We build machine-tending cells for small machine shops and sell them from a catalogue. We need our own six-axis industrial arm to load lathes and mills and to move parts to a table.

1. Volume: 400 arms a year.
2. Payload: 10 kg at the tool flange, gripper included.
3. Reach: 1,100 mm from the base axis to the wrist centre.
4. The base axis turns through at least 300°, so that one arm serves two machines and a table.
5. Speed: at least 200°/s on each of the first three axes and 360°/s on each of the last three.
6. Repeatability: ±0.05 mm.
7. Mass: 75 kg at most, for the hoist in our assembly bay.
8. Width across the shoulder: 400 mm at most, because the arm stands between machine doors.
9. It bolts to our pedestal with four M12 screws on a 215 mm square.
10. Our grippers fit an ISO 9409-1 flange with a 40 mm pitch circle.
11. Our cabinet supplies 200 V AC servo outputs, 24 V for brakes, and 5 V and RS-485 lines for position sensors through one 72-pole plug, size 16 B.
12. The gripper needs two 4 mm air lines and eight 24 V, 1 A wires near the wrist. No cable or hose may hang outside the arm.
13. Coolant mist and chips: IP65.
14. The arm must hold its position when power fails, and start again without homing. If it needs backup batteries, changing them must not lose the position.
15. Safety to ISO 10218-1, with a mechanical stop on the base axis.
16. Duty is two shifts, 4,000 h a year. Internal cables must be replaceable without a new arm.
17. Cost: 8,000 euros at most to make, without the cabinet.

**Design reasoning**

**What 10 kg at full stretch asks of each joint**

The worst resting case is the arm stretched out level. The load then hangs 520 + 525 + 95 = 1,140 mm from the shoulder axis J2 and needs 10 × 9.81 × 1.14 = 112 N m. I estimate another 160 N m for the links, so J2 must hold about 272 N m. By the same sum the elbow J3 holds about 99 N m, and J4 and J5 about 10 N m each.

The reach comes from a 50 mm forward offset of the shoulder, a 520 mm lower arm, and a forearm 525 mm long and 85 mm above the elbow: 50 + 520 + √(525² + 85²) = 1,102 mm.

**Choices that set the layout**

| Question | Taken | Alternative, and why it loses |
|---|---|---|
| J2 motor | Across the inside of the shoulder, with a belt | On the axis, outside the cheek, it reaches 112 + 10 + 132 = 254 mm from the middle. The shoulder is then 430 mm wide; 400 is allowed |
| Reducers | Strain wave | A planetary unit with 3 arc minutes of play moves the flange by 1.0 mm at 1,140 mm |
| Cables at J2, J3, J5 | Through a hollow stub opposite the reducer | Through the reducer they also run through the belt, which then can't be changed alone |
| J2 belt | 32 to 44 teeth | At 1 to 1 the motor gives 3.18 × 101 × 0.75 = 241 N m, under the 272 needed |
| Housings | Sand-cast aluminium | The lower arm from solid starts as a 260 × 176 × 683 mm block of 84 kg, most of it chips. The cost aim rules that out |

J2, J3 and J5 are therefore forks: reducer and belt on one side, a ball bearing on a hollow stub on the other. J1 and J4 turn in line with their links and have no second side. They get hollow reducers with a large crossed roller bearing, and the cables pass through the middle.

**Motors and gears, axis by axis**

Motor torque is the rated value times belt and gear, before losses. I count on about 75% of it.

| Axis | Holds, N m | Motor gives, N m | Joint rated / peak, N m | Speed, °/s | Motor, rpm of 6,500 |
|---|---|---|---|---|---|
| J1 | 0 | 354 | 265 / 568 | 250 | 4,641 |
| J2 | 272 | 442 | 320 / 617 | 220 | 5,092 |
| J3 | 99 | 231 | 137 / 333 | 280 | 5,656 |
| J4 | 10 | 53 | 34 / 74 | 420 | 5,801 |
| J5 | 10 | 52 | 24 / 51 | 420 | 5,670 |
| J6 | 0 | 16 | 11 / 33 | 700 | 5,833 |

The J1 bearing takes J2's peak plus the weight on its 50 mm offset: 617 + 44 × 9.81 × 0.05 = 639 N m of tilt. With the arm upright, its sideways push on J2 adds an estimated 180, which makes 819 of 849 allowed. The J4 bearing is as tight. I estimate 250 N m at J3's peak, of 258 allowed.

The beam of the lower arm is 112 × 154 mm with 6 mm walls below the fork. At 617 N m it sees 617,000 × 77 / 10.2 million = 4.7 MPa. Strength doesn't set that wall; the casting does.

Strength does set the front wall of the elbow, which carries the forearm: a crack there drops the forearm and its load. At 14 mm it would see an estimated 50 MPa at J3's peak, against a fatigue strength of 60. I allow 30, half that strength, to cover pores and the estimate. Bending stress falls with the square of the thickness, so the wall is 19 mm thick and sees 50 × (14 / 19)² = 27 MPa. J4's output screws are 30 mm long to suit.

**Stops and brakes**

Every motor has a spring-applied brake. The one on J2 must hold 272 / (101 × 1.375) = 2.0 N m. But if the J2 or J3 belt breaks or is taken off, the arm can fall. Both reducers need a second brake on the inner end of their input shaft, clear of the belt, and for twice the load, so that it also stops a falling arm: 2 × 272 / 101 = 5.4 and 2 × 99 / 101 = 2.0 N m; its room beside the loom, and what trips it when a belt breaks in motion, have to be worked out. On J1, rubber pads on a block at the front of the shoulder meet a mild steel fin on the base at ±171°, just past the working range of ±170°. In a full-speed crash the fin bends and is replaced, which spares the castings. J2 and J3 have rubber at their rear ends, at -95.5° and -200.5°.

**Pieces, materials and processes**

| Pieces | Material | Process |
|---|---|---|
| Six link housings | A356 | Sand cast, milled, painted |
| Shoulder, elbow and forearm covers, elbow cap | A356 | Sand cast, rim and screw seats milled, painted |
| Wrist cap, nose ring, reducer pulleys | 6061-T6 | Turned, then milled |
| Tool flange, stubs, pilot rings | C45 | Turned, drilled, blackened |
| J1 block and stop | S235 | Milled, painted |
| Motor plates, cable brackets, plug plates | S235 | Laser cut, some bored or bent, zinc plated |
| Floor plate, cell strap | DC01 | Laser cut, strap bent, zinc plated |
| Connector panel, battery hatch | 5052 | Laser cut, painted |
| Cable tubes, stub liners | Acetal | Turned |
| Gaskets, cell pad | NBR, one gasket of foam | Cut from sheet |
| Buffer pads | NBR | Moulded |
| Battery board | FR4 | Etched and assembled |

The rooms inside the links are wider than their openings. Sand cores form them; the steel cores of a die could not be drawn out. Casting asks for 1° of draft, 2 mm of stock on machined faces, 3 mm in cored bores, and general walls of 5 to 7 mm in the links and 3.4 mm in the covers.

Aluminium also settles the mass. Motors and reducers weigh 31 kg. If 25 kg of the rest is castings, iron at 2.7 times the density adds 42 kg.

Motors, reducers, belts, motor pulleys, bearings, seals and connectors are bought.

**Keeping coolant out**

The rubber gaskets are 2 mm thick. Shoulder screws stop at a 1.5 mm gap, so tightening can't crush them. Lip seals run on the stubs and on the tool flange.

**Cables that twist inside the joints**

One loom runs from the rear panel to the forearm, tied on both sides of each joint. J4 twists it most over its free length of 395 mm: 190° / 0.395 m = 481° per metre. Robot cables are usually rated for 180 to 360. If only the 356 mm along that axis twisted, they would see 534. That is over the rating, and so is J1 with 170° / 0.43 m = 395° per metre. Both joints need cables made for it, more free length or less travel before release. The loom stays a wear part. Only fine single wires cross J5, but they see 125° / 0.14 m = 893° per metre and need the same remedy.

**Assembly and service**

1. The reducers of J1 to J5 are bolted into the links that they move.
2. The shoulder goes on the base, and the J1 output is screwed on from below.
3. The lower arm slides between the shoulder cheeks. The stub carries it while the reducer is centred, pinned and screwed. The elbow follows in the same way.
4. The forearm's reducer is screwed to the elbow from behind, and the empty wrist goes into the forearm.
5. The loom is threaded before the J5 and J6 motors go in.
6. Panel, hatch, floor plate and covers close the arm.

The J2, J3 and J5 belts come off without touching the loom. Those of J1 and J4 lie round it and are changed with it.

**Check against the brief**

| Need | Verdict |
|---|---|
| 400 a year | 13 sand castings an arm, 5,200 a year, need no dies; machining and assembly hours have to be worked out |
| 10 kg | Met at rest on every axis, also with the weight 100 mm ahead of the flange, where J5 holds about 20 N m of 24; not shown for the J1 and J4 bearings at the peaks of J2 and J3, where estimates leave under 4%: loads to be worked out from the final masses, then tested |
| 1,100 mm reach | Met: 1,102 mm |
| 300° base turn | Met: 340° |
| Speeds | Motors allow 220°/s or more on J1 to J3 and 420°/s or more on J4 to J6; to be tested, with the input speeds of J3 to J6 confirmed by the reducer supplier |
| ±0.05 mm | To be tested |
| 75 kg | Met by estimate: about 65 kg, which leaves 10 for the second brakes and front buffers |
| 400 mm width | Met: 353 mm over the screw heads |
| Pedestal, tool flange | Met: M12 holes on 215 mm; 40 mm pitch circle |
| Cabinet plug and its supplies | Met: motors, brakes, earth, 5 V and RS-485 take 55 of the 72 poles |
| Air and wires, nothing outside | Met as far as the ports on top of the forearm, where two hoses and eight wires end; missed from there, as the gripper's own leads cross the wrist outside. Inside, they need a hollow J6 and a new wrist: does the buyer want that, or accept them outside? |
| IP65 | To be tested |
| Holding, restart, batteries | To be tested; every axis has a brake, which on J1 to J5 holds through the belt, and two cells on separate diodes are changed one at a time |
| ISO 10218-1 | Missed until J2 and J3 have their second brakes and front buffers, and the base has seats for the adjustable J1 stops that the standard asks for; then to be tested. The J1 stop that is fitted is fixed |
| Duty, cable replacement | Loom replaceable; its life is to be tested once the twist is solved. The life of reducers, bearings and belts at 4,000 h a year has to be worked out |
| 8,000 euros | Not costed. Sand castings and shared pieces serve it: J1 and J2 share motor, plate and pulley, J2 and J3 share a stub, and both sides of elbow and forearm share a cover |

**Weak spots that stay open**

- A tool whose weight lies well ahead of the flange needs a lower J3 acceleration, because the J4 bearing has little left; the limit has to be worked out.
- Screw friction holds about 18 N m at the tool flange, and J6 peaks at 33. A hard blow, or J6 itself, can turn the flange by a few arc minutes until its pins bear; J6 is then mastered again. It needs a stronger screw joint, or a torque limit below 18 N m.
- J4 to J6 have no buffers at all and rely on the controller's limits. An overrun of J4 or J5 can tear cables, so both need stops or safety-monitored limits.
- Some bosses, and the front wall of the elbow, are thicker than the walls round them and may be porous. First castings are to be cut open.

**Where the arm can still crack or fall**

The front ends of J2 and J3 have no buffers. An overrun there brings casting against casting and can crack them, so both ends need rubber too, sized for full speed, which may cost some travel; the 10 and 5 mm of rubber at the rear must still be checked for that speed.

The model below has neither these buffers yet nor the second brakes. It can't be released without both.

design.py (build123d, millimetres) builds the pieces and their assembly, and ends with product, the parts list, where each made piece names the folder of its shop programs. Its other words: bodies: what moves as one, the first standing still; joins: how the copies of a body hold; joints: a tree, each at 0 in the pose drawn; stops: copies that meet at the end of a range; couples: gears, screws, belts and cables; order: each copy with the way it comes from, and how far; show: about six seconds of the product at work; stands: false if it is held, hung or bolted down; mounted: what a wall, door or bench holds; yearly: how many are made in a year; spec: the ratings, loads, sizes and flows of such a product; drives: what moves each axis; tools: tool points with their payload; harnesses: wires and cables with their ends, holds and runs, cut to length; tolerances: datums, sizes and fits that matter, by piece. Part 1 of 3:

FILE: design.py
"""Six-axis industrial arm, 10 kg at 1,100 mm.

Every link is drawn in its own frame: x across, -y forward, z up. Belts run on the +x side, the loom on the -x side.
A casting is its skin, less its fork gap and its cored room, less its machining cuts.
"""
import math
from functools import cache
from typing import NamedTuple

from build123d import *


# ---------------------------------------------------------------- axes and pose
J2_HEIGHT, J2_FORWARD = 460, 50
LOWER_ARM, ELBOW_OFFSET, FOREARM, WRIST = 520, 85, 525, 95
LEAN_BACK, FOREARM_RISE = 24, 16.5  # degrees from upright and from level

# ---------------------------------------------------------------- castings
STOCK, CORE_STOCK, LEAD_IN, FIT = 2, 3, 0.5, 0.03
DRAFT = math.tan(math.radians(1))
WALL, RIM, COVER_WALL = 6, 5, 3.4
GASKET, GASKET_GAP = 2, 1.5  # 40 Shore A, squeezed until the shoulders of the screws seat
FOAM = 2.5  # closed-cell gasket of the loom cover, soft enough for a rim that has no screws at its front
MASTER_D, WRIST_MASTER_D = 5, 3  # mastering marks: one each side of a seam, in line when the axis is at home

BASE_D, BASE_H = 250, 217
FOOT, FOOT_H, FOOT_R, FOOT_PITCH, FOOT_HOLE = 252, 19, 20, 215, 13.5  # four M12 floor bolts
FOOT_BLEND, FOOT_EARTH_Z = 8, 12
FOOT_PIN, FOOT_PINS = 8, [(-112, -86), (112, 86)]  # H7 holes from below for the locating pins of the floor
RELIEF_W, RELIEF_H, FLOOR_SEAT, FLOOR_T = 154, 4, 6, 1.5
PEG_D, PEG_X, PEG_Y, PEG_Z = 24, 128, 60, 172
BOX_W, BOX_H, BOX_Z, BOX_Y, PANEL_T = 140, 186, 99, 196, 4
PANEL_BOSS = 9  # width of the bosses for the panel's screws
HATCH_W, HATCH_H, HATCH_R, HATCH_Y, HATCH_Z = 70, 104, 5, 158, 94
HATCH_WAY = (48, 76, 6)
HATCH_BAND = 4  # width of its gasket, narrow enough for four screws to squeeze all round
J1_FACE, DECK_T = 189, 17
BLOCK_W, BLOCK_H, BLOCK_T, BLOCK_R, BLOCK_Y, BLOCK_Z = 26, 36, 20, 1.5, 131, 240
PAD_W, PAD_H, PAD_T, PAD_R, PAD_FLOOR, PAD_PITCH = 18, 33, 5, 3, 1.5, 19  # buffer, 90 Shore A
TENON, TENON_L, POCKET_PLAY = (22, 30, 5.5), 14, 0.05  # of the J1 block: width, height and corner radius
STOP_W, STOP_L, STOP_T, STOP_R, STOP_H, STOP_Y, STOP_Z = 54, 32, 10, 5.5, 70, 150, 185  # its foot is let into the roof of the box
FIN_ROOT, FIN_KNEE, FIN_SLOPE, FIN_RELIEF = 3, 44, 30, 7  # the fin leans away from the flare of the shoulder
J1_STOP, J2_STOP, J3_STOP = 171, -95.5, -200.5  # degrees from home at which the buffers touch

CHEEK_LEAN, J2_HUB_R, J2_FACE, SHOULDER_SEAM = 22, 88, 112, 150
BOWL = [(219, 0, 125, 125, 2), (262, 0, 143, 131, 2.35), (305, 0, 148, 136, 2.85), (348, -8, 146, 125, 2.9), (392, -22, 136, 98, 2.8)]  # z, y, half width, half depth, fullness
SADDLE = [(-200, 285), (-76, 324), (-39, 368), (50, 368), (112, 322), (200, 295)]  # floor of the fork: y, z
CREST_W, CREST_L, CREST_X, CREST_H = 16, 28, -122, 90.5  # flat pad on top of the loom cheek, its height over J2
BEVEL_W, BEVEL_Y, BEVEL_SLOPE = 144, 30, 15  # of the saddle's rear edge, for the stroke of the bumpers
BUMPER_D, BUMPER_H, BUMPER_STUD, BUMPER_PITCH, BUMPER_REACH = 25, 10, 18, 76, 142

J3_HUB_R, J3_FACE, FORK_SEAM = 76, 95, 130
BEAM = [(0, 132, 167), (290, 112, 154), (345, 108, 140)]  # z, width, depth
BEAM_R = 13
FORK = [(50, 75, 202), (100, 74, 192)]  # x, radius, distance between centres
FORK_FLOOR, FORK_FLANK, SCOOP_R, SCOOP_Z, SCOOP_LEAN = 353, 388, 90, 305, 25
BACK_SLOPES = [(8, 0), (20, 4)]  # of the fork's floor towards the rear: degrees, and height over its middle
FORK_WINDOW = 204  # from J3 to the loom's way through the cheek
FORK_PAD_Y, FORK_PAD_SUNK, FORK_PAD_BOSS = 52, 0.7, 8  # seat of the J3 buffer, and the boss under each of its screws

J4_FACE, NECK_R, ELBOW_SEAM = 125, 62, 80
ELBOW = [(82, 80, 60, 38), (35, 87, 69, 32), (-20, 88, 71, 32), (-70, 86, 66, 61), (-116, 85, 62.5, 83)]  # y, height of the upper round, radius, height of the lower round
CHIN_W, CHIN_Y, CHIN_Z = 88, 90, -10
LUG_D, LUG_Y, LUG_Z = 22, -74, 30

J5_HUB_R, J5_FACE, FOREARM_SEAM, SLOT_END = 49, 44, 55, 90
NECK = [(190, 50, 63, 2.8), (240, 52.5, 66, 2.7), (300, 56, 63.5, 2.3), (360, 61, NECK_R, 2), (FOREARM - J4_FACE + 1, NECK_R, NECK_R, 2)]  # y, half width, half height, fullness
PORT_PITCH, PORT_Y, PORT_Z, TOOL_SOCKET_Y = 36, 212, 70, 156
PORT_PAD, TOOL_PAD = (PORT_PITCH + 22, 22, 9), 25  # faced and tapped in one set-up, as seats for the seals

NOSE_D, NOSE_SEAT, NOSE_END, TAIL_D, TAIL_END, TAIL_CAP = 82, 66, 89, 76, 52, 18
NOSE_CORE, MOTOR_ROOM = 54, 60  # cored for the J6 reducer's seat, and behind it for the motor's flange
MOTOR_ROOM_END = 30  # ahead of J5, clear of the support bearing's seat
J5_ABUTMENT = 39  # bored shoulder for the outer ring of the 6806 bearing
J6_FACE, J6_FLANGE_D, J6_FLANGE_T, J6_SPIGOT, J6_BACK, J6_PCD, J6_OUT_PCD = 82, 78, 10, 58, 50, 68, 18
TOOL_D, TOOL_PCD, TOOL_RECESS = 50, 40, 25  # ISO 9409-1-40 tool flange, with three more threads
RECESS_FLOOR = WRIST - 9  # leaves a tool's spigot 6 over the screw heads

PITCH = {3: 0.5, 4: 0.7, 5: 0.8, 6: 1, 8: 1.25, 10: 1, 16: 1.5}
TAP_DRILL = {3: 2.5, 4: 3.3, 5: 4.2, 6: 5, 8: 6.8, 10: 9, 16: 14.5}
CLEARANCE = {3: 3.4, 4: 4.5, 5: 5.5, 6: 6.6}
CAP_HEAD = {3: (5.5, 2.5), 4: (7, 3), 5: (8.5, 4), 6: (10, 5)}  # ISO 4762: head, key
BUTTON_HEAD = {3: (5.7, 2), 4: (7.6, 2.5), 5: (9.5, 3), 6: (10.5, 4)}  # ISO 7380: head, key


def ring(d, count, start=0):
    return [(d / 2 * math.cos(a), d / 2 * math.sin(a)) for a in (math.radians(start + 360 * k / count) for k in range(count))]


def corners(x, y, shift=0):
    return [(shift + x, y), (shift - x, y), (shift - x, -y), (shift + x, -y)]


def pairs(*points):
    return [(x, side * y) for x, y in points for side in (1, -1)]


class Lid(NamedTuple):
    """A cover and the rim under it: two rounds, the second along x."""
    r1: float
    r2: float
    length: float
    screws: list
    m: int
    profile: list  # height, inset
    face_holes: list = []
    slope: float = 0  # of the face beyond the face holes, degrees
    seat: float = 3.5  # height of the screw seats
    nose: float = 0  # further bevel at the first round


BELT_LID = Lid(87, 84, 125, [(-76, 0), (204, 0), *pairs((5, 76), (110, 74))], 4, [(7, 0.4), (23, 22)], pairs((100, 32)), 9)
LOOM_LID = Lid(82, 80, 125, [(197, 0), (-58, -43), (35, -72), (140, -70)], 4, [(3, 1.5), (23, 22)], pairs((100, 32)), 10)
FORK_LID = Lid(70, 70, 186, [(249, 0), *pairs((0, 62), (96, 62), (192, 62))], 4, [(6, 0.4), (19, 14)], pairs((196, 30)))
ARM_LID = Lid(50, 61, 200, [(-44, 0), (255, 0), *pairs((-10, 43), (80, 48.5), (170, 53.5))], 3, [(4, 0.3), (15, 10)], pairs((105, 31)), nose=12)
ELBOW_LID = Lid(60, 60, 42, [(96, 0), *pairs((42, 54), (-38, 38))], 4, [(6, 0.4), (26, 18)])


# ---------------------------------------------------------------- drives
class Reducer(NamedTuple):
    """A sealed strain wave unit. Its output face lies on z = 0, its body below."""
    od: float
    seat: float
    flange: float
    body: float
    length: float
    pcd: float
    m: int
    out_d: float
    out_pcd: float
    out_n: int
    out_m: int
    shaft: float
    bore: float
    in_pcd: float
    in_m: int
    wall: float  # of the link that the output is screwed to
    passage: float  # H7 hole in that wall, which centres the output
    out_l: float  # length of the output's screws
    spigot: float = 0  # of an output that goes on along its axis; one that slides into a fork has a recess for a pilot ring

    @property
    def flange_holes(self):
        return ring(self.pcd, 12, 15)

    @property
    def output_holes(self):
        return ring(self.out_pcd, self.out_n, 180 / self.out_n)

    @property
    def dowels(self):
        return ring(self.out_pcd, 2, 90)

    @property
    def grip(self):
        """Length of a dowel on each side of the joint. The output's plate has no room for more than 14."""
        return min(self.wall, 14)

    @property
    def input_holes(self):
        return ring(self.in_pcd, 4, 45)

    @property
    def tube_holes(self):
        return corners(self.shaft / 2 + 5, TIE_PITCH / 2)


# Hollow units with the large crossed roller bearing, which carry their link alone: 849 and 258 N m of tilting moment
HOLLOW_40 = Reducer(175, 30, 14, 140, 70, 158, 6, 118, 88, 12, 6, 60, 44, 52, 4, 12, 70, 25, 3)
HOLLOW_25 = Reducer(115, 21, 9, 90, 48.5, 102, 4, 76, 62, 12, 4, 42, 29, 35.5, 3, 19, 51, 30, 3)
# Units of the forks, which have a second bearing. All five have their input shaft and output holes to order
SIZE_40 = Reducer(160, 24, 14, 127, 64, 144, 6, 106, 88, 12, 6, 60, 44, 52, 4, 10, 70, 20)
SIZE_32 = Reducer(138, 21, 11, 113, 52, 125, 5, 88, 72, 12, 5, 48, 32, 40, 4, 10, 58, 20)
SHORT_20 = Reducer(88, 11, 6, 70, 22, 79, 3, 56, 46, 8, 4, 24, 10, 17, 3, 6, 35, 14)
RING_T = 2  # wall and flange of a pilot ring
DOWEL_ZONE = 0.02  # position of an output's dowel holes from its pilot, as in the link that it meets
DOWEL_UNDER = 0.02  # of the reamer for a dowel's m6 shank, which is then 0.03 tight
DIAMOND_LAND, DIAMOND_ANGLE = 1, 60  # a dowel's nose: width of its two lands, and degrees between the flats beside each


class Motor(NamedTuple):
    """An AC servo with brake and encoder. Its face lies on z = 0, its shaft above."""
    name: str
    frame: float
    length: float
    pilot: float
    pcd: float
    m: int
    shaft: float
    shaft_length: float
    key: float
    torque: float
    amps: float
    grams: float
    plate_t: float = 4
    ears: tuple = (10, 39)  # slots of its plate
    ear_m: int = 4
    flange: float = 6


KW_1 = Motor("1 kW", 80, 132, 70, 90, 5, 19, 29, 6, 3.18, 5, 3100, 6, (11, 49), 5, 8)
W_600 = Motor("600 W", 60, 138, 50, 70, 4, 14, 25, 5, 1.91, 3.5, 1900)
W_200 = Motor("200 W", 60, 94, 50, 70, 4, 11, 16.5, 4, 0.64, 1.4, 1100)
W_100 = Motor("100 W", 40, 88, 30, 46, 4, 8, 18, 3, 0.32, 1, 550, flange=5)
ENCODER_CAP, SOCKET_SUNK, SOCKET_PITCH = 24, 10, 20


class Belt(NamedTuple):
    """An HTD belt from the reducer's pulley at the origin to the motor's on the x axis."""
    pitch: int
    width: float
    teeth: int
    driven: int
    driver: int
    height: float  # of its middle over the reducer's output face
    overhang: float  # of its middle over the motor's face
    swing: float = 0  # of its line out of the middle of the cheek, degrees

    def radius(self, teeth):
        return teeth * self.pitch / (2 * math.pi)

    @property
    def centres(self):
        free = (self.teeth - (self.driven + self.driver) / 2) * self.pitch
        return (free + math.sqrt(free**2 - 8 * (self.radius(self.driven) - self.radius(self.driver)) ** 2)) / 4

    @property
    def face(self):
        return self.width + {5: 2, 3: 0.8}[self.pitch]


HTD = {5: (0.57, 2.16, 1.6, 0.5), 3: (0.38, 1.28, 1.02, 0.3)}  # pulley: pitch line over the tips; depth, radius and tip radius of a groove
HTD_TOOTH = {5: (2.06, 1.52, 0.43), 3: (1.17, 0.89, 0.26)}  # belt: height, radius and root radius of a tooth
HTD_FLARE = 8  # of a groove's flanks, degrees
BELT_1 = Belt(5, 12, 65, 44, 32, 30, 20)
BELT_2 = Belt(5, 12, 98, 44, 32, 30, 20, -3)
BELT_3 = Belt(5, 12, 116, 36, 30, 26.5, 16.5)
BELT_4 = Belt(3, 9, 80, 52, 32, 55.5, 10.5)
BELT_5 = Belt(3, 9, 142, 32, 32, 16.5, 10.5)
SLOT_TRAVEL = 3  # of a motor plate, from slack to tight
J2_WINDOW = (KW_1.frame + SLOT_TRAVEL + 3, KW_1.frame + 3, 6)
J4_PLATE_SLOTS = corners(8, 36, 24)


class Stub(NamedTuple):
    """The hollow journal, bearing and seal opposite a reducer."""
    d: float
    bore: float
    bearing_d: float
    bearing_w: float
    seal_d: float
    seal_w: float
    pcd: float
    m: int
    flange: float
    press: float  # interference of the outer ring


BIG_STUB = Stub(60, 52, 78, 10, 80, 8, 80, 5, 5, 0.02)
SMALL_STUB = Stub(30, 25, 42, 7, 45, 5, 44, 3, 3, 0.012)
LINER_T, LINER_PRESS = 1.25, 0.08

TIE_T, TIE_W, TIE_PITCH, TIE_FOOT, TIE_RISE, TIE_AT, TIE_BAR, SHORT_BAR = 2.5, 12, 14, 14, 32, 23, 48, 26
LONG_RISE = 68  # of the angle that carries the J2 leads to their motor
LANE, PLUG_AT, PLUG_TIE, WRIST_PLUG_AT, WRIST_PLUG_TIE = 17, 41, 25, 52, 22  # plug plates: pitch of the pairs, their middle, and from there to each tie
PLUG_LANES, WRIST_LANES = (LANE / 2, -LANE / 2), (-LANE / 2, LANE / 2, -1.5 * LANE)  # power, signal, tool
BOARD_W, BOARD_H, BOARD_T, BOARD_AT, BOARD_POST = 62, 80, 1.6, (-12, -11), 10
CELL_D, CELL_L, CELL_AT, CELL_POST, CELL_PAD, STRAP_T = 14.5, 50.5, (0, -8), 16, 2, 1.5
STANDOFF_HOLE, STANDOFF_SUNK = 5.4, 2
SOCKET_AT, SOCKET_CUTOUT, SOCKET_HOLES = (0, 55), (82, 35), corners(51.5, 16)  # heavy-duty housing, size 16 B
AIR_INLETS, TOOL_INLET, EARTH_AT = [(44, 14), (44, -10)], (44, -38), (-20, -70)
SOCKET_DEPTH, PIN_PITCH, FITTING_L, M12_TAIL = 10, 5.2, 14, 15
FLOOR_D, TAIL_ROOM, TUBE_FLANGE = 245, 56, 4
PANEL_SCREWS = [*corners(BOX_W / 2 - 7, BOX_H / 2 - 7), *ring(BOX_W - 14, 2), *pairs((0, BOX_H / 2 - 7))]
FLOOR_SCREWS = ring(230, 12, 15)
BLOCK_SCREWS = [(-6.5, 4), (6.5, 4)]
PAD_SCREWS = pairs((0, PAD_PITCH / 2))
STOP_SCREWS = corners(20, 8)
BUMPERS = ring(BUMPER_PITCH, 2)
HATCH_SCREWS = corners(HATCH_W / 2 - 7, HATCH_H / 2 - 7)
TAIL_SCREWS = ring(66, 4, 45)
NOSE_SCREWS = ring(J6_PCD, 8, 22.5)
FLANGE_DOWELS = ring(32, 2, 22.5)
FLANGE_DOWEL_D, FLANGE_DOWEL_L, FLANGE_DOWEL_PROUD = 4, 10, 4
BOARD_HOLES = corners(BOARD_W / 2 - 4, BOARD_H / 2 - 4)
STRAP_TAB, STRAP_END = 9, CELL_L / 2 + 0.4  # width and inner face of the tabs at the ends of the cells
STRAP_HOLES = [(-CELL_D - 3.3, 0), (CELL_D + 3.3, 0)]


# ---------------------------------------------------------------- planes of the joints, each in the frame of its link
def sides(half, y, z, along):
    """The drive side and the loom side of a fork: z points out of the cheek, x along it."""
    return [Plane((side * half, y, z), along, (side, 0, 0)) for side in (1, -1)]


DOWN, BACK = (0, 0, -1), (0, 1, 0)
J1_DRIVE = Plane((0, 0, J1_FACE), (0, -1, 0), DOWN)
J2_DRIVE, J2_LOOM = sides(J2_FACE, -J2_FORWARD, J2_HEIGHT, (0, math.sin(math.radians(CHEEK_LEAN)), -math.cos(math.radians(CHEEK_LEAN))))
J2_HUB = sides(J2_FACE, 0, 0, DOWN)
J3_DRIVE, J3_LOOM = sides(J3_FACE, 0, LOWER_ARM, DOWN)
J3_HUB = sides(J3_FACE, 0, 0, DOWN)
J4_DRIVE = Plane((0, -J4_FACE, ELBOW_OFFSET), DOWN, BACK)
J4_HUB = Plane((0, FOREARM - J4_FACE, 0), DOWN, BACK)
J5_DRIVE, J5_LOOM = sides(J5_FACE, 0, 0, BACK)
NOSE = Plane((0, 0, 0), (1, 0, 0), (0, -1, 0))
TAIL = Plane((0, TAIL_END, 0), (1, 0, 0), BACK)
FLOOR = Plane((0, 0, FLOOR_SEAT), (1, 0, 0), DOWN)
PANEL = Plane((0, BOX_Y, BOX_Z), (-1, 0, 0), BACK)
BLOCK = Plane((0, -BLOCK_Y, BLOCK_Z), (1, 0, 0), (0, -1, 0))
BLOCK_FLANKS = sides(BLOCK_W / 2, 0, BLOCK_T / 2, DOWN)  # in the block's own frame
STOP = Plane((0, STOP_Y, STOP_Z))
FIN_EDGE = Plane(Pos(0, -STOP_L / 2, FIN_KNEE) * Rot(90 - FIN_SLOPE, 0, 0))  # in the stop's own frame
HATCH = Plane((BOX_W / 2 + 1, HATCH_Y, HATCH_Z), BACK, (1, 0, 0))
ELBOW_RIM = Plane((0, ELBOW_SEAM, ELBOW[0][1]), DOWN, BACK)
PORTS, TOOL_SOCKET = Plane((0, PORT_Y, PORT_Z)), Plane((0, TOOL_SOCKET_Y, PORT_Z))
SHOULDER_RIMS = [at.offset(SHOULDER_SEAM - J2_FACE) for at in (J2_DRIVE, J2_LOOM)]
FORK_RIMS = [at.offset(FORK_SEAM - J3_FACE) for at in (J3_DRIVE, J3_LOOM)]
ARM_RIMS = [at.offset(FOREARM_SEAM - J5_FACE) for at in (J5_DRIVE, J5_LOOM)]


def on(at, x=0, y=0, z=0, turn=0):
    return Plane(at.location * Pos(x, y, z) * Rot(0, 0, turn))


def loom_side(half, y, z):
    return sides(half, y, z, BACK)[1]


# Seats of the cable brackets and of the earth screws, which are left bare of paint
BASE_TIE = Plane((0, 96, 18), (0, -1, 0), DOWN)
SHOULDER_TIES = [on(J2_LOOM, 110, 0, 14), on(J2_LOOM, 70, -21, 14, 90), on(J2_LOOM, 52, -56.5, 14), on(J2_LOOM, 158, -48, 14, 90)]
FORK_TIES = [on(J3_LOOM, 164, 0, 14), on(J3_LOOM, 110, -20, 14, 90), on(J3_LOOM, 110, -44.5, 14)]
ELBOW_LUG = -45
ELBOW_TIE = on(ELBOW_RIM, ELBOW_LUG)
ARM_TIES = [on(J5_LOOM, 229, 26, SHORT_20.wall + 2, -90), on(J5_LOOM, 106, 0, SHORT_20.wall + 2)]
WRIST_TIE = on(TAIL, 17, 0, 0, 180)
TIE_HOLES = pairs((0, TIE_PITCH / 2))
BASE_EARTH, ELBOW_EARTH, WRIST_EARTH = (0, -22), (4, 21), (4, 19)  # beside their brackets
SHOULDER_EARTH, FORK_EARTH = on(J2_LOOM, 135, 54, 14, -90), on(J3_LOOM, 150, 42, 14)
ARM_EARTHS = [on(J5_LOOM, 108, side * 24, SHORT_20.wall + 2, turn) for side, turn in ((1, 0), (-1, 165))]


# ---------------------------------------------------------------- sketches and plain solids
def egg(r1, r2, length):
    """Two rounds and their tangents."""
    s = (r1 - r2) / length
    c = math.sqrt(1 - s * s)
    a, b = (r1 * s, r1 * c), (length + r2 * s, r2 * c)
    with BuildSketch() as outline:
        with BuildLine():
            ThreePointArc(a, (-r1, 0), (a[0], -a[1]))
            Line((a[0], -a[1]), (b[0], -b[1]))
            ThreePointArc((b[0], -b[1]), (length + r2, 0), b)
            Line(b, a)
        make_face()
    return outline.sketch


def lid_outline(lid, inset=0):
    return egg(lid.r1 - inset, lid.r2 - inset, lid.length)


def disc(d, points=((0, 0),)):
    with BuildSketch() as outline:
        with Locations(*points):
            Circle(d / 2)
    return outline.sketch


def oblong(w, h, r, x=0, y=0):
    with BuildSketch() as outline:
        with Locations((x, y)):
            RectangleRounded(w, h, r)
    return outline.sketch


def figure(points):
    """A polygon; a third number rounds that corner."""
    flat = [p[:2] for p in points]
    area = sum(a[0] * b[1] - a[1] * b[0] for a, b in zip(flat, flat[1:] + flat[:1]))
    with BuildSketch() as outline:
        Polygon(*(flat if area > 0 else flat[::-1]), align=None)
        for x, y, r in (p for p in points if len(p) == 3):
            fillet(outline.vertices().sort_by_distance((x, y, 0))[0], r)
    return outline.sketch


def crowned(w, h, r):
    """A rounded rectangle with draft from a parting at x = 0."""
    low = h / 2 - DRAFT * w / 2
    return figure([(0, h / 2), (-w / 2, low, r), (-w / 2, -low, r), (0, -h / 2), (w / 2, -low, r), (w / 2, low, r)])


def oval(a, b, fullness):
    """A superellipse: 2 is an ellipse, 3 nearly a rounded square."""
    k = (8 * 2 ** (-1 / fullness) - 4) / 3
    with BuildSketch() as outline:
        with BuildLine():
            for s in (1, -1):
                Bezier((s * a, 0), (s * a, s * k * b), (s * k * a, s * b), (0, s * b))
                Bezier((0, s * b), (-s * k * a, s * b), (-s * a, s * k * b), (-s * a, 0))
        make_face()
    return outline.sketch


def bossed(outline, screws, r, spine=0):
    """An opening, less a boss at each screw that reaches out to the wall."""
    with BuildSketch() as opening:
        add(outline)
        for x, y in screws:
            out = Vector(x - min(max(x, 0), spine), y).normalized()
            with Locations(Vector(x, y) + out * 25):
                SlotCenterToCenter(50, 2 * r, rotation=math.degrees(math.atan2(out.Y, out.X)), mode=Mode.SUBTRACT)
    return opening.sketch


def lid_opening(lid, more=()):
    return bossed(lid_outline(lid, lid.m + 1), [*lid.screws, *more], lid.m + 2, lid.length)


def slab(outline, at, z0, z1):
    with BuildPart() as solid:
        with BuildSketch(at.offset(z0)):
            add(outline)
        extrude(amount=z1 - z0, dir=at.z_dir)
    return solid.part


def rod(at, d, z0, z1, points=((0, 0),)):
    return slab(disc(d, points), at, z0, z1)


def turned(profile, at=Plane.XY):
    """A solid of revolution from (diameter, z) corners."""
    with BuildPart() as solid:
        with BuildSketch(Plane(at.origin, at.x_dir, -at.y_dir)):
            add(figure([(d / 2, z) for d, z in profile]))
        revolve(axis=Axis(at.origin, at.z_dir))
    return solid.part


def lofted(sections, ruled=False):
    return Solid.make_loft([at * outline.face().outer_wire() for at, outline in sections], ruled)


def blended(first, second, r, below=1000):
    """Two bodies, with a fillet where they meet."""
    with BuildPart() as body:
        add(first)
        add(second)
        fillet([e for e in new_edges(first, second, combined=body.part) if e.bounding_box().min.Z < below], r)
    return body.part


def less(solid, *tools):
    with BuildPart() as rest:
        add(solid)
        for tool in tools:
            add(tool, mode=Mode.SUBTRACT)
    return rest.part


# ---------------------------------------------------------------- machining
class Cut(NamedTuple):
    """One machined feature, from top down to low along the z of its plane, which points at the spindle.

    face: a rim, milled along its outline. bore: a round pocket. seat: an H7 bore with a lead-in.
    pocket: a rounded rectangle, cored if it goes through. back: a face behind the hole `cored`. sink: a counterbore. drill, ream, tap: holes."""
    kind: str
    at: Plane
    d: float
    top: float
    low: float
    points: list = [(0, 0)]
    cored: float = 0
    outline: Sketch = None
    through: bool = False


def faced(at, outline, z=0):
    return Cut("face", at, 0, z + STOCK, z, outline=outline)


def pocket(at, w, h, r, top, low, play=0, through=False):
    return Cut("pocket", at, 0, top, low, outline=oblong(w + 2 * play, h + 2 * play, r + play), through=through)


def tapped(at, m, z, depth, points, through=False):
    return Cut("tap", at, m, z, z - depth, points, through=through)


def marked(at, d=MASTER_D):
    return Cut("drill", at, d, 2, -d / 2)


def pointed(d, top, low):
    return [(0, top), (d, top), (d, low), (0, low - d / 2 / math.tan(math.radians(70)))]


def cutter(cut):
    """The metal that a cut takes away."""
    d, top, low = cut.d, cut.top, cut.low
    if cut.kind == "face":
        return [slab(Face(cut.outline.face().outer_wire().offset_2d(2)), cut.at, low, top + 1)]
    if cut.kind == "pocket":
        return [slab(cut.outline, cut.at, low, top)]
    if cut.kind == "tap" and not cut.through:
        profile = [(0, top), (d, top), (d, low), *pointed(TAP_DRILL[d], low, low - 3 * PITCH[d])[1:]]
    elif cut.kind == "ream" and not cut.through:
        profile = [(0, top), (d, top), (d, low), *pointed(d - 0.2, low, low - 1)[1:]]
    elif cut.kind == "drill" and not cut.through:
        profile = pointed(d, top, low)
    elif cut.kind == "seat":
        profile = [(0, top), (d + 2 * LEAD_IN, top), (d, top - LEAD_IN), (d, low), (0, low)]
    else:
        profile = [(0, top), (d, top), (d, low), (0, low)]
    tool = turned(profile).solid()
    return [tool.moved(cut.at.location * Pos(*p)) for p in cut.points]


def machined(blank, cuts):
    with BuildPart() as piece:
        add(blank)
        add([tool for cut in cuts for tool in cutter(cut)], mode=Mode.SUBTRACT)
    return piece.part


def hub_core(at, r):
    """The cored pocket of a reducer."""
    mouth, throat, step = r.od + 2 - 2 * CORE_STOCK, r.body - 2 * CORE_STOCK, STOCK - r.seat
    end = -min(r.length, r.seat + 22) - 2
    return turned([(0, 2), (mouth, 2), (mouth, step), (throat, step), (throat, end), (0, end)], at)


def reducer_seat(at, r, depth, play=0):
    return [Cut("seat", at, r.body + play, -r.seat, -r.seat - depth, cored=r.body - 2 * CORE_STOCK), tapped(at, r.m, -r.seat, 2 * r.m + 1, r.flange_holes)]


def hub_cuts(at, r, hub_r, depth):
    return [faced(at, disc(2 * hub_r), -1), Cut("bore", at, r.od + 2, -1, -r.seat, cored=r.body - 2 * CORE_STOCK), *reducer_seat(at, r, depth)]


def bearing_depth(stub):
    return 1.5 + stub.seal_w + stub.bearing_w


def bearing_core(at, stub):
    return rod(at, stub.bearing_d - 2 * CORE_STOCK, -bearing_depth(stub) - 6, 2)


def bearing_cuts(at, stub, hub_r):
    cored, step = stub.bearing_d - 2 * CORE_STOCK, stub.bearing_w - bearing_depth(stub)
    return [faced(at, disc(2 * hub_r), -1), Cut("seat", at, stub.seal_d, -1, step, cored=cored), Cut("seat", at, stub.bearing_d - stub.press, step, -bearing_depth(stub), cored=cored)]


def screw_seat(r):
    return r.out_pcd + 2 * r.out_m + 3


def output_cuts(at, r):
    """The wall that a reducer's output is centred in, pinned and screwed to, from z = 0 to its thickness."""
    cored, behind = r.passage - 2 * CORE_STOCK, screw_seat(r) if r.spigot else r.out_d + 1
    return [
        Cut("bore", at, r.out_d + 2, r.wall + STOCK, r.wall, cored=cored),
        Cut("seat", at, r.passage, r.wall, -STOCK - 0.5, cored=cored),
        Cut("back", at, behind, 0, -STOCK - 0.5, cored=r.passage),
        Cut("drill", at, CLEARANCE[r.out_m], r.wall, 0, r.output_holes, through=True),
        Cut("ream", at, r.out_m - DOWEL_UNDER, r.wall, 0, r.dowels, through=True),
    ]


def output_pad(at, r):
    return rod(at, r.out_d, -STOCK, r.wall + STOCK)


def output_core(at, r):
    return rod(at, r.passage - 2 * CORE_STOCK, -STOCK - 1, r.wall + STOCK + 1)


def from_outside(at, r):
    """The plane of an output wall that is machined from the reducer's side."""
    return Plane(at.offset(r.wall).origin, at.x_dir, -at.z_dir)


def stub_pad(at, stub, wall):
    return rod(at, stub.pcd + 2 * stub.m + 3, 2, wall + STOCK)


def stub_core(at, stub, wall):
    return rod(at, stub.d + 4 - 2 * CORE_STOCK, 0, wall + STOCK + 1)


def stub_cuts(at, stub, wall):
    cored = stub.d + 4 - 2 * CORE_STOCK
    return [
        Cut("bore", at, stub.pcd + 2 * stub.m + 5, wall + STOCK, wall, cored=cored),
        Cut("seat", at, stub.d + 4, wall, 0.5, cored=cored),
        tapped(at, stub.m, wall, wall - 1, ring(stub.pcd, 4, 45), through=True),
    ]


def boss_pads(at, m, points, height=2):
    return rod(at, 2 * m + 3, -height, STOCK, points)


def boss_cuts(at, m, points, depth, through=True):
    return [Cut("bore", at, 2 * m + 5, STOCK, 0, points), tapped(at, m, 0, depth, points, through)]


def cheek_room(drive, loom, lids, height, r, stub, motor, belt, window, ties, earths):
    """The belt chamber and the loom chamber of a fork, with the ways through their walls."""
    seat = motor_seat(drive, belt, r.wall)
    with BuildPart() as room:
        for at, lid in zip((drive, loom), lids):
            add(slab(lid_opening(lid), at, r.wall - 0.8, height + STOCK + 1))
        add([output_pad(drive, r), stub_pad(loom, stub, r.wall), boss_pads(seat, motor.ear_m, corners(*motor.ears)), *(boss_pads(at, 4, TIE_HOLES, 6) for at in ties)], mode=Mode.SUBTRACT)
        add([boss_pads(at, 4, [(0, 0)], 6) for at in earths], mode=Mode.SUBTRACT)
        add([output_core(drive, r), stub_core(loom, stub, r.wall), slab(window, loom, -8, r.wall)])
        if motor is KW_1:  # its window is milled, and the chamber's wall is cored back round its plate
            add(slab(oblong(*(size - 2 * STOCK for size in J2_WINDOW)), seat, -r.wall - 8, 0))
            add(slab(oblong(*(size + 2 * CORE_STOCK for size in J2_WINDOW)), seat, -0.8, motor.plate_t + 4))
        else:
            add(slab(oblong(motor.frame + 7, motor.frame + 4, 6), seat, -r.wall - 8, 0))
    return room.part


def cheek_cuts(drive, loom, lids, height, r, stub, motor, belt, ties, earths, behind=-1):
    seat = motor_seat(drive, belt, r.wall)
    cuts = []
    for at, lid in zip((drive, loom), lids):
        cuts += [faced(at, lid_outline(lid), height), tapped(at, lid.m, height, 2 * lid.m, lid.screws)]
    cuts += output_cuts(drive, r) + stub_cuts(loom, stub, r.wall) + boss_cuts(seat, motor.ear_m, corners(*motor.ears), r.wall + behind)
    bosses = [(at, TIE_HOLES) for at in ties] + [(at, [(0, 0)]) for at in earths]
    return cuts + [cut for at, holes in bosses for cut in boss_cuts(at, 4, holes, 9 + behind, through=behind > 0)]


def motor_seat(drive, belt, height):
    """The J2 motor stands square to the floor, below the middle of the lower round of its leaning cheek."""
    return on(on(drive, turn=belt.swing), belt.centres, 0, height, -CHEEK_LEAN - belt.swing if belt is BELT_2 else 0)


# ---------------------------------------------------------------- base
J1_SEAT = on(J1_DRIVE, BELT_1.centres, 0, BELT_1.height + BELT_1.overhang - KW_1.plate_t)
PEG_FACES = sides(PEG_X, 0, PEG_Z, BACK)
PEGS = [(-PEG_Y, 0), (PEG_Y, 0)]
DRAIN = Plane(Rot(0, 0, 47) * Plane.YZ.offset(BASE_D / 2).location * Pos(0, J1_FACE + 1.2))  # of the well round the sealed J1 reducer
FOOT_EARTH = loom_side(FOOT / 2, 0, FOOT_EARTH_Z)  # for the earth strap of the site


def hatch_outline(grow=0):
    return oblong(HATCH_W + 2 * grow, HATCH_H + 2 * grow, HATCH_R + grow)


def foot_blend():
    r, low = BASE_D / 2 - 0.1, FOOT_H - 1.5
    with BuildPart() as blend:
        with BuildSketch(Plane.XZ):
            add(figure([(r - 3, 10), (r + 10, 10), (r + 10, low), (r, low, FOOT_BLEND), (r, low + 10), (r - 3, low + 10)]))
        revolve(axis=Axis.Z)
    return blend.part


@cache
def base_skin():
    edge = FOOT / 2 + 1
    with BuildPart() as lugs:
        add(slab(crowned(BOX_W, BOX_H + 2, 8), PANEL, -110, STOCK))
        for at in PEG_FACES:
            add([turned([(0, -35), (PEG_D + 3, -35), (PEG_D, -2), (PEG_D - 4, 0), (0, 0)], on(at, *p)) for p in PEGS])
    with BuildPart() as skin:
        add(slab(figure([(-edge, -5), (edge, -5), (edge, FOOT_H - 1), (0, FOOT_H + 1), (-edge, FOOT_H - 1)]), Plane.XZ, -FOOT, FOOT))
        add(foot_blend())
        add(slab(crowned(FOOT, FOOT + 3, FOOT_R), Plane.XY, -STOCK, 2 * FOOT_H), mode=Mode.INTERSECT)
        add(blended(rod(Plane.XY, BASE_D, -1, BASE_H + STOCK), lugs.part, 4).split(Plane.XY.offset(RELIEF_H + 0.5)))
        add(lofted([(HATCH.offset(-2), hatch_outline(1)), (HATCH.offset(STOCK), hatch_outline())]))
    return skin.part


@cache
def base_room():
    inside, deck = BASE_D - 2 * WALL - 2, J1_FACE - 1 - DECK_T
    pad_d, pad = screw_seat(HOLLOW_40) + 4, J1_FACE - HOLLOW_40.wall - STOCK
    with BuildPart() as room:
        add(turned([(0, 20), (inside, 20), (inside, deck - 14), (inside - 8, deck - 3), (inside - 16, deck), (pad_d + 9, deck), (pad_d, pad), (0, pad)]))
        add(slab(bossed(disc(inside - 2), [*FLOOR_SCREWS, (11 - FOOT / 2, 0)], 6), Plane.XY, 0, 21))
        add(turned([(0, J1_FACE - 1), (inside - 10, J1_FACE - 1), (inside, J1_FACE + 4), (inside, BASE_H + STOCK + 1), (0, BASE_H + STOCK + 1)]))
        add(less(slab(oblong(BOX_W - 2 * RIM, BOX_H - 2 * RIM, 5), PANEL, -110, -13), rod(Plane.XY, BASE_D, deck - 6, BASE_H), rod(Plane.XY, BASE_D + 12, 0, 28)))
        add(slab(bossed(oblong(BOX_W - 2 * RIM - 1, BOX_H - 2 * RIM - 1, 5), PANEL_SCREWS, PANEL_BOSS / 2), PANEL, -14, STOCK + 1))
        add([slab(oblong(38, 44, 5, -11, -8), BASE_TIE, -12.5, -1), boss_pads(BASE_TIE, 4, [*TIE_HOLES, BASE_EARTH])], mode=Mode.SUBTRACT)
        add([rod(J1_DRIVE, HOLLOW_40.out_d, -STOCK, STOCK), boss_pads(J1_SEAT, KW_1.ear_m, corners(*KW_1.ears), 40)], mode=Mode.SUBTRACT)
        add([slab(oblong(STOP_W + 16, STOP_L + 28, 8, 0, -8), STOP, -19, STOP_T), slab(hatch_outline(1), HATCH, -13, 0)], mode=Mode.SUBTRACT)
        add([output_core(J1_DRIVE, HOLLOW_40), slab(oblong(*HATCH_WAY), HATCH, -14, STOCK + 1)])
        with BuildSketch(Plane.XY.offset(-STOCK - 1)):  # relief between the four feet
            Rectangle(RELIEF_W, 2 * FOOT)
            Rectangle(2 * FOOT, RELIEF_W)
            Circle(BASE_D / 2 - 4)
            add(crowned(FOOT, FOOT + 3, FOOT_R), mode=Mode.INTERSECT)
        extrude(amount=RELIEF_H + STOCK + 1)
    return room.part


def base_cuts():
    bolts = corners(FOOT_PITCH / 2, FOOT_PITCH / 2)
    return [
        faced(FLOOR, oblong(FOOT, FOOT + 3, FOOT_R), FLOOR_SEAT),
        Cut("bore", FLOOR, BASE_D - 2, FLOOR_SEAT, 0, cored=214),
        tapped(FLOOR, 4, 0, 8, FLOOR_SCREWS),
        *boss_cuts(BASE_TIE, 4, [*TIE_HOLES, BASE_EARTH], 8, through=False),
        *boss_cuts(J1_SEAT, KW_1.ear_m, corners(*KW_1.ears), 12, through=False),
        faced(Plane.XY, disc(BASE_D), BASE_H),
        *output_cuts(from_outside(J1_DRIVE, HOLLOW_40), HOLLOW_40),
        pocket(STOP, STOP_W, STOP_L, STOP_R, STOP_T, 0, POCKET_PLAY),
        tapped(STOP, 6, 0, 12, STOP_SCREWS),
        Cut("ream", FLOOR, FOOT_PIN, FLOOR_SEAT, FLOOR_SEAT - 12, FOOT_PINS),
        Cut("drill", FLOOR, FOOT_HOLE, FLOOR_SEAT, FLOOR_SEAT - FOOT_H, bolts, through=True),
        Cut("bore", Plane.XY, 25, FOOT_H + 1, FOOT_H - 2.5, bolts, cored=FOOT_HOLE),  # spot faces in the draft of the foot
        faced(PANEL, oblong(BOX_W, BOX_H + 2, 8)),
        tapped(PANEL, 4, 0, 9, PANEL_SCREWS),
        *(tapped(at, 8, 0, 12, PEGS) for at in PEG_FACES),
        faced(HATCH, hatch_outline()),
        tapped(HATCH, 4, 0, 8, HATCH_SCREWS),
        tapped(FOOT_EARTH, 5, 0, 10, [(0, 0)]),
        marked(loom_side(BASE_D / 2, 0, BASE_H - 4)),
        Cut("drill", DRAIN, 4, 1, -13),
    ]


def make_base():
    with BuildPart() as casting:
        add(base_skin())
        add(base_room(), mode=Mode.SUBTRACT)
    return machined(casting.part, base_cuts())


# ---------------------------------------------------------------- shoulder
SHOULDER_FORK = (J2_DRIVE, J2_LOOM, (BELT_LID, LOOM_LID), SHOULDER_SEAM - J2_FACE, SIZE_40, BIG_STUB, KW_1, BELT_2)
J1_BOSS_D, J1_BOSS_T = HOLLOW_40.od + 4, 21
BEVEL = Plane(Pos(0, BEVEL_Y, SADDLE[3][1]) * Rot(-BEVEL_SLOPE, 0, 0))
BEAM_BACK = (BEAM[0][2] + (BEAM[1][2] - BEAM[0][2]) * BUMPER_REACH / BEAM[1][0]) / 2
BUMPER_SEAT = Plane(Pos(0, -J2_FORWARD, J2_HEIGHT) * Rot(J2_STOP, 0, 0) * Pos(0, BEAM_BACK + BUMPER_H, BUMPER_REACH) * Rot(90, 0, 0))
CREST = Plane(Pos(CREST_X, -J2_FORWARD, J2_HEIGHT + CREST_H) * Rot(0, -1.5, 0))
SHOULDER_MARK = Plane((-J2_FACE - 6, -J2_FORWARD - J2_HUB_R, J2_HEIGHT), (1, 0, 0), (0, -1, 0))


def saddle(drop, half):
    """All that lies over the floor of the shoulder fork."""
    floor = figure([(-200, 600), SADDLE[0], *((y, z, 12) for y, z in SADDLE[1:-1]), SADDLE[-1], (200, 600)])
    return slab(Face(floor.face().outer_wire().offset_2d(drop)) if drop else floor, Plane.YZ, -half, half)


def bevel(drop):
    return slab(oblong(BEVEL_W + 2 * drop, 50, 2, 0, 17), BEVEL, -drop, 15)


def bumper_bosses(d):
    return [turned([(0, 0), (d, 0), (d + 4, -25), (d - 2, -28), (0, -28)], on(BUMPER_SEAT, *p)) for p in BUMPERS]


@cache
def shoulder_skin():
    middle, lid, edge = J2_DRIVE.offset(-J2_FACE), BELT_LID, SHOULDER_SEAM + STOCK
    cheeks = [(-edge, lid_outline(LOOM_LID, 0.5)), (-132, lid_outline(lid, -0.4)), (0, lid_outline(lid, -2.7)), (edge, lid_outline(lid))]
    brim = max(z for _, z in SADDLE) + 2
    bowl = lofted([(on(Plane.XY, 0, y, z), oval(*row)) for z, y, *row in BOWL]).split(Plane.XY.offset(brim), Keep.BOTTOM)
    with BuildPart() as skin:
        add(blended(bowl, lofted([(middle.offset(x), outline) for x, outline in cheeks], ruled=True), 12, below=brim - 10))
        add(rod(Plane.XY, J1_BOSS_D, J1_FACE + HOLLOW_40.seat - STOCK, BOWL[1][0]))
        add(slab(crowned(BLOCK_W + 2 * PAD_T, BLOCK_H, PAD_R), BLOCK, -14, STOCK))
        add(lofted([(CREST.offset(-drop), oblong(CREST_W + drop / 8, CREST_L + drop, 3)) for drop in (8, 0)]))
    return skin.part


@cache
def shoulder_gap():
    with BuildPart() as gap:
        add(saddle(0, J2_FACE + 1))
        fillet([e for e in gap.edges() if e.bounding_box().size.X < 0.01 and e.bounding_box().max.Z < J2_HEIGHT], 5)
        add(bevel(0))
    return less(gap.part, output_pad(J2_DRIVE, SIZE_40), *bumper_bosses(BUMPER_D + 2))


@cache
def shoulder_room():
    inner, floor, boss = J2_FACE + 1, BOWL[0][0] + WALL + 1, J1_FACE + HOLLOW_40.seat + J1_BOSS_T
    with BuildPart() as room:
        add(lofted([(on(Plane.XY, 0, y, max(z, floor)), oval(a - WALL, b - WALL, n)) for z, y, a, b, n in BOWL]))
        add(slab(lid_outline(BELT_LID, WALL + 1), J2_DRIVE, -2 * inner, 2))
        Box(2 * inner, 400, 1000, mode=Mode.INTERSECT)
        add(saddle(RIM, inner + 5), mode=Mode.SUBTRACT)
        add(turned([(0, floor - 1), (J1_BOSS_D + 16, floor - 1), (J1_BOSS_D - 8, boss), (0, boss)]), mode=Mode.SUBTRACT)
        add([slab(oblong(BLOCK_W + 14, BLOCK_H + 6, 8), BLOCK, -TENON_L - WALL, 0), slab(oblong(BLOCK_W, 32, 6, 0, -5), BLOCK, -TENON_L - 20, 0)], mode=Mode.SUBTRACT)
        add([bevel(RIM), *bumper_bosses(13)], mode=Mode.SUBTRACT)
        add(rod(J1_DRIVE, HOLLOW_40.body - 2 * CORE_STOCK, -55, STOCK + 1 - HOLLOW_40.seat))
        add(less(cheek_room(*SHOULDER_FORK, oblong(70, 76, 20, 155), SHOULDER_TIES, [SHOULDER_EARTH]), rod(SHOULDER_RIMS[1], 12, -32, STOCK, LOOM_LID.face_holes)))
    return room.part


def shoulder_cuts():
    return [
        *cheek_cuts(*SHOULDER_FORK, SHOULDER_TIES, [SHOULDER_EARTH]),
        pocket(motor_seat(J2_DRIVE, BELT_2, 0), *J2_WINDOW, SHOULDER_SEAM - J2_FACE, 0.5, through=True),
        *boss_cuts(SHOULDER_RIMS[1], 4, LOOM_LID.face_holes, 10, through=False),
        faced(J1_DRIVE, disc(J1_BOSS_D), -HOLLOW_40.seat),
        *reducer_seat(J1_DRIVE, HOLLOW_40, J1_BOSS_T + 1, 0.05),  # G8, as this seat is too large for the boring head
        faced(BLOCK, oblong(BLOCK_W + 2 * PAD_T, BLOCK_H, PAD_R)),
        pocket(BLOCK, *TENON, STOCK, -TENON_L - 0.3, POCKET_PLAY),
        tapped(BLOCK, 5, -TENON_L, 13, BLOCK_SCREWS),
        marked(loom_side(BOWL[0][2] + 2, 0, BOWL[0][0] + 4)),
        marked(SHOULDER_MARK),
        tapped(BUMPER_SEAT, 6, 0, BUMPER_STUD + 1, BUMPERS),
    ]


def make_shoulder():
    with BuildPart() as casting:
        add(shoulder_skin())
        add(shoulder_gap(), mode=Mode.SUBTRACT)
        add(shoulder_room(), mode=Mode.SUBTRACT)
    return machined(casting.part, shoulder_cuts())

# ---------------------------------------------------------------- lower arm
ELBOW_FORK = (J3_DRIVE, J3_LOOM, (FORK_LID, FORK_LID), FORK_SEAM - J3_FACE, SIZE_32, BIG_STUB, W_600, BELT_3)
HUB_MARK = Plane((8 - J2_FACE, -J2_HUB_R, 0), (1, 0, 0), (0, -1, 0))
FORK_MARK = Plane((-J3_FACE - 5, FORK[1][1], LOWER_ARM), (1, 0, 0), BACK)
FORK_PAD = Plane(Pos(0, 0, FORK_FLOOR + BACK_SLOPES[1][1]) * Rot(-BACK_SLOPES[1][0], 0, 0) * Pos(0, FORK_PAD_Y, -FORK_PAD_SUNK) * Rot(0, 0, 90))
HUB_PLUG = Plane(Rot(52, 0, 0) * Plane((-88, -J2_HUB_R, 0), (1, 0, 0), (0, -1, 0)).location)


def beam(inset, rows):
    return lofted([(on(Plane.XY, z=z, turn=90), crowned(depth - 2 * inset, width - 2 * inset, BEAM_R - inset)) for z, width, depth in rows], ruled=True)


def fork(inset):
    rows = [*FORK, (FORK_SEAM + STOCK, FORK_LID.r1, FORK_LID.length)]
    rows = [(-x, r, length) for x, r, length in rows[::-1]] + rows
    return lofted([(J3_DRIVE.offset(x - J3_FACE), egg(r - inset, r - inset, length)) for x, r, length in rows], ruled=True)


def fork_slot(grow):
    """The room for the elbow, and the scoops for the folded forearm."""
    half = J3_FACE + 1 + grow
    with BuildPart() as slot:
        with BuildSketch(Plane.XZ) as outline:
            with BuildLine():
                ThreePointArc((-half, FORK_FLANK - grow / 2), (0, FORK_FLOOR - grow), (half, FORK_FLANK - grow / 2))
                Polyline((half, FORK_FLANK - grow / 2), (half, 700), (-half, 700), (-half, FORK_FLANK - grow / 2))
            make_face()
            fillet(outline.vertices().group_by(Axis.Y)[0], 12 + grow)
        extrude(amount=100, both=True)
        for turn in (0, 180):
            add(rod(Plane(Rot(0, 0, turn) * Pos(0, -FORK[0][1] - 1, SCOOP_Z) * Rot(-SCOOP_LEAN, 0, 0) * Pos(0, -SCOOP_R)), 2 * (SCOOP_R + grow), -25, 110))
        for slope, rise in BACK_SLOPES:
            add(rod(Plane(Pos(0, 0, FORK_FLOOR + rise - 0.8 * grow) * Rot(-90 - slope, 0, 0) * Pos(0, -SCOOP_R)), 2 * SCOOP_R, -20, 100))
    return slot.part


@cache
def lower_arm_skin():
    hub = rod(Plane((0, 0, 0), DOWN, (1, 0, 0)), 2 * J2_HUB_R, -J2_FACE - 1, J2_FACE + 1)
    return blended(hub, blended(beam(0, BEAM), fork(0), 6), 8, below=2 * J2_HUB_R)


@cache
def lower_arm_gap():
    with BuildPart() as gap:
        add(fork_slot(0))
        add(slab(oblong(PAD_W + 10, PAD_H + 4, PAD_R, 3), FORK_PAD, 0, 10))
    return less(gap.part, output_pad(J3_DRIVE, SIZE_32))


@cache
def lower_arm_room():
    inside, near, far = 2 * (J2_HUB_R - WALL - 1), -SIZE_40.seat - 22, 9 - 2 * J2_FACE
    with BuildPart() as room:
        add(fork(WALL + 0.5))
        Box(2 * J3_FACE + 2, 400, 2000, mode=Mode.INTERSECT)
        add(beam(WALL, BEAM))
        add(fork_slot(WALL), mode=Mode.SUBTRACT)
        add([slab(oblong(PAD_W + 12, PAD_H + 10, 6, 3), FORK_PAD, -WALL, 0), rod(FORK_PAD, FORK_PAD_BOSS, -12, 0, PAD_SCREWS)], mode=Mode.SUBTRACT)
        add(turned([(0, near), (SIZE_40.body + 6, near), (inside, near - 6), (inside, far + 4), (inside - 8, far), (102, far), (90, far + 15), (0, far + 15)], J2_HUB[0]))
        add([hub_core(J2_HUB[0], SIZE_40), bearing_core(J2_HUB[1], BIG_STUB)])
        add(cheek_room(*ELBOW_FORK, oblong(60, 70, 20, FORK_WINDOW), FORK_TIES, [FORK_EARTH]))
    return room.part


def lower_arm_cuts():
    return [
        *cheek_cuts(*ELBOW_FORK, FORK_TIES, [FORK_EARTH]),
        *hub_cuts(J2_HUB[0], SIZE_40, J2_HUB_R, 23),
        *bearing_cuts(J2_HUB[1], BIG_STUB, J2_HUB_R),
        marked(HUB_MARK),
        marked(FORK_MARK),
        tapped(FORK_PAD, 3, 0, 7.5, PAD_SCREWS),
        tapped(HUB_PLUG, 6, 0, 8, [(0, 0)], through=True),
    ]


def make_lower_arm():
    with BuildPart() as casting:
        add(lower_arm_skin())
        add(lower_arm_gap(), mode=Mode.SUBTRACT)
        add(lower_arm_room(), mode=Mode.SUBTRACT)
    return machined(casting.part, lower_arm_cuts())


# ---------------------------------------------------------------- elbow housing
J4_SEAT = on(J4_DRIVE, z=BELT_4.height + BELT_4.overhang - W_200.plate_t)
LUG = loom_side(J3_FACE - 3, LUG_Y, LUG_Z)
ELBOW_MARKS = [loom_side(NECK_R, 4 - J4_FACE, ELBOW_OFFSET), Plane((5 - J3_FACE, J3_HUB_R - 0.5, 0), (1, 0, 0), BACK)]  # J4, and J3 at the rear
ELBOW_DIMPLE = loom_side(ELBOW[3][2], ELBOW[3][0], ELBOW_OFFSET)


def elbow_body(inset):
    return lofted([(Plane((0, y, top), DOWN, BACK), egg(r - inset, r - inset, top - low)) for y, top, r, low in ELBOW])


def chin(inset):
    half, side = CHIN_W / 2 - inset, Plane((0, 0, 0), BACK, (1, 0, 0))
    rows = [(-half, 7), (2 - half, 3), (7 - half, 0.7), (0, 0), (half - 7, 0.7), (half - 2, 3), (half, 7)]
    return lofted([(side.offset(x), oblong(70 - 2 * (inset + e), 80 - 2 * (inset + e), 14 - inset - e, 35 - CHIN_Y, CHIN_Z + 40)) for x, e in rows], ruled=True)


@cache
def elbow_skin():
    end, d = J3_FACE + 1, 2 * J3_HUB_R
    barrel = turned([(0, -end), (d - 1, -end), (d + 2, 0), (d - 1, end), (0, end)], Plane((0, 0, 0), (0, 0, 1), (1, 0, 0)))
    with BuildPart() as skin:
        add(blended(blended(barrel, elbow_body(0), 4), chin(0), 2.5))
        add(rod(J4_DRIVE, 2 * NECK_R, -STOCK, 10))
        add(turned([(0, 0), (LUG_D - 4, 0), (LUG_D, -2), (LUG_D + 4, -60), (0, -60)], LUG))
    return skin.part


@cache
def elbow_room():
    inside, near, far = 2 * (J3_HUB_R - RIM), -SIZE_32.seat - 20, 8 - 2 * J3_FACE
    front = HOLLOW_25.wall - 0.8  # this wall carries the forearm, and thickens towards the neck
    with BuildPart() as room:
        add(elbow_body(RIM))
        add(rod(ELBOW_RIM, 300, -12, 10), mode=Mode.SUBTRACT)
        add(slab(lid_opening(ELBOW_LID, moved([*TIE_HOLES, *pairs((0, 1)), (1, 14), ELBOW_EARTH], (ELBOW_LUG, 0))), ELBOW_RIM, -13, STOCK + 1))
        add(turned([(0, 0), (200, 0), (200, front + 10), (2 * NECK_R, front + 10), (2 * NECK_R - 24, front), (0, front)], J4_DRIVE), mode=Mode.SUBTRACT)
        add(chin(4.5))
        add(rod(J3_HUB[0], inside + 4, near, 0), mode=Mode.SUBTRACT)
        add(turned([(0, near), (inside, near), (inside, far + 3), (inside - 6, far), (100, far), (90, far + 15), (0, far + 15)], J3_HUB[0]))
        add([hub_core(J3_HUB[0], SIZE_32), bearing_core(J3_HUB[1], BIG_STUB)])
        for x, y in J4_PLATE_SLOTS:  # ribs that carry the J4 motor plate
            add(slab(oblong(6, 40, 2, x, y + math.copysign(20, y)), J4_SEAT, -60, -1.5), mode=Mode.SUBTRACT)
        add([boss_pads(J4_SEAT, 4, J4_PLATE_SLOTS, 18), rod(J4_DRIVE, screw_seat(HOLLOW_25) - 1, 0, HOLLOW_25.wall + STOCK)], mode=Mode.SUBTRACT)
        add(output_core(J4_DRIVE, HOLLOW_25))
    return room.part


def elbow_cuts():
    front = from_outside(J4_DRIVE, HOLLOW_25)
    return [
        *hub_cuts(J3_HUB[0], SIZE_32, J3_HUB_R, 21),
        *bearing_cuts(J3_HUB[1], BIG_STUB, J3_HUB_R),
        tapped(LUG, 6, 0, 10, [(0, 0)]),
        *(marked(at) for at in (*ELBOW_MARKS, ELBOW_DIMPLE)),
        faced(front, disc(2 * NECK_R), HOLLOW_25.wall),
        *output_cuts(front, HOLLOW_25)[1:],
        faced(ELBOW_RIM, lid_outline(ELBOW_LID)),
        tapped(ELBOW_RIM, 4, 0, 7, ELBOW_LID.screws),
        tapped(ELBOW_TIE, 4, 0, 8, [*TIE_HOLES, ELBOW_EARTH]),
        *boss_cuts(J4_SEAT, 4, J4_PLATE_SLOTS, 10, through=False),
    ]


def make_elbow_housing():
    with BuildPart() as casting:
        add(elbow_skin())
        add(elbow_room(), mode=Mode.SUBTRACT)
    return machined(casting.part, elbow_cuts())


# ---------------------------------------------------------------- forearm, about the wrist centre
WRIST_FORK = (J5_DRIVE, J5_LOOM, (ARM_LID, ARM_LID), FOREARM_SEAM - J5_FACE, SHORT_20, SMALL_STUB, W_200, BELT_5)
PORT_HOLES = [(-PORT_PITCH / 2, 0), (PORT_PITCH / 2, 0)]


def neck(inset):
    return lofted([(Plane((0, y, 0), (1, 0, 0), BACK), oval(a - inset, b - inset, n)) for y, a, b, n in NECK])


def arm_body(inset):
    edge = FOREARM_SEAM + STOCK
    return lofted([(J5_DRIVE.offset(x - J5_FACE), egg(ARM_LID.r1 - inset + crown / 3, ARM_LID.r2 - inset + crown, ARM_LID.length)) for x, crown in ((-edge, -0.3), (0, 5), (edge, -0.3))])


def wrist_slot(grow):
    return slab(oblong(2 * (J5_FACE + 1 + grow), 2 * (SLOT_END + grow), 28 + grow), Plane.XY, -100, 100)


@cache
def forearm_skin():
    with BuildPart() as skin:
        add(blended(arm_body(0), neck(0), 4))
        add(lofted([(PORTS.offset(-14), oblong(PORT_PITCH + 32, 32, 14)), (PORTS.offset(STOCK), oblong(*PORT_PAD))]))
        add(turned([(0, -9), (TOOL_PAD + 8, -9), (TOOL_PAD, STOCK), (0, STOCK)], TOOL_SOCKET))
    return skin.part


@cache
def forearm_gap():
    return less(wrist_slot(0), output_pad(J5_DRIVE, SHORT_20))


@cache
def forearm_room():
    rim, seat = ARM_LID.length + ARM_LID.r2, FOREARM - J4_FACE - HOLLOW_25.seat - 15
    plan = [(J5_FACE - 1, -100), (J5_FACE - 1, rim), (NECK_R, rim + 40), (NECK_R, seat)]
    with BuildPart() as room:
        add(arm_body(RIM))
        add(neck(RIM))
        add(slab(figure(plan + [(-x, y) for x, y in plan[::-1]]), Plane.XY, -100, 100), mode=Mode.INTERSECT)
        add(wrist_slot(RIM), mode=Mode.SUBTRACT)
        add(hub_core(J4_HUB, HOLLOW_25))
        add(cheek_room(*WRIST_FORK, figure([(119, -42, 24), (241, -42, 28), (241, 18, 3), (208, 18, 6), (208, 42, 10), (119, 42, 24)]), ARM_TIES, ARM_EARTHS))
    return room.part


def forearm_cuts():
    return [
        *cheek_cuts(*WRIST_FORK, ARM_TIES, ARM_EARTHS, behind=1),
        *hub_cuts(J4_HUB, HOLLOW_25, NECK_R, 15),
        faced(PORTS, oblong(*PORT_PAD)),
        faced(TOOL_SOCKET, disc(TOOL_PAD)),
        tapped(PORTS, 10, 0, 13, PORT_HOLES, through=True),
        tapped(TOOL_SOCKET, 16, 0, 13, [(0, 0)], through=True),
        marked(loom_side(NECK_R + 1.5, FOREARM - J4_FACE - 5, 0)),
        marked(Plane((-J5_FACE - 4, 0, ARM_LID.r1)), WRIST_MASTER_D),
    ]


def make_forearm():
    with BuildPart() as casting:
        add(forearm_skin())
        add(forearm_gap(), mode=Mode.SUBTRACT)
        add(forearm_room(), mode=Mode.SUBTRACT)
    return machined(casting.part, forearm_cuts())
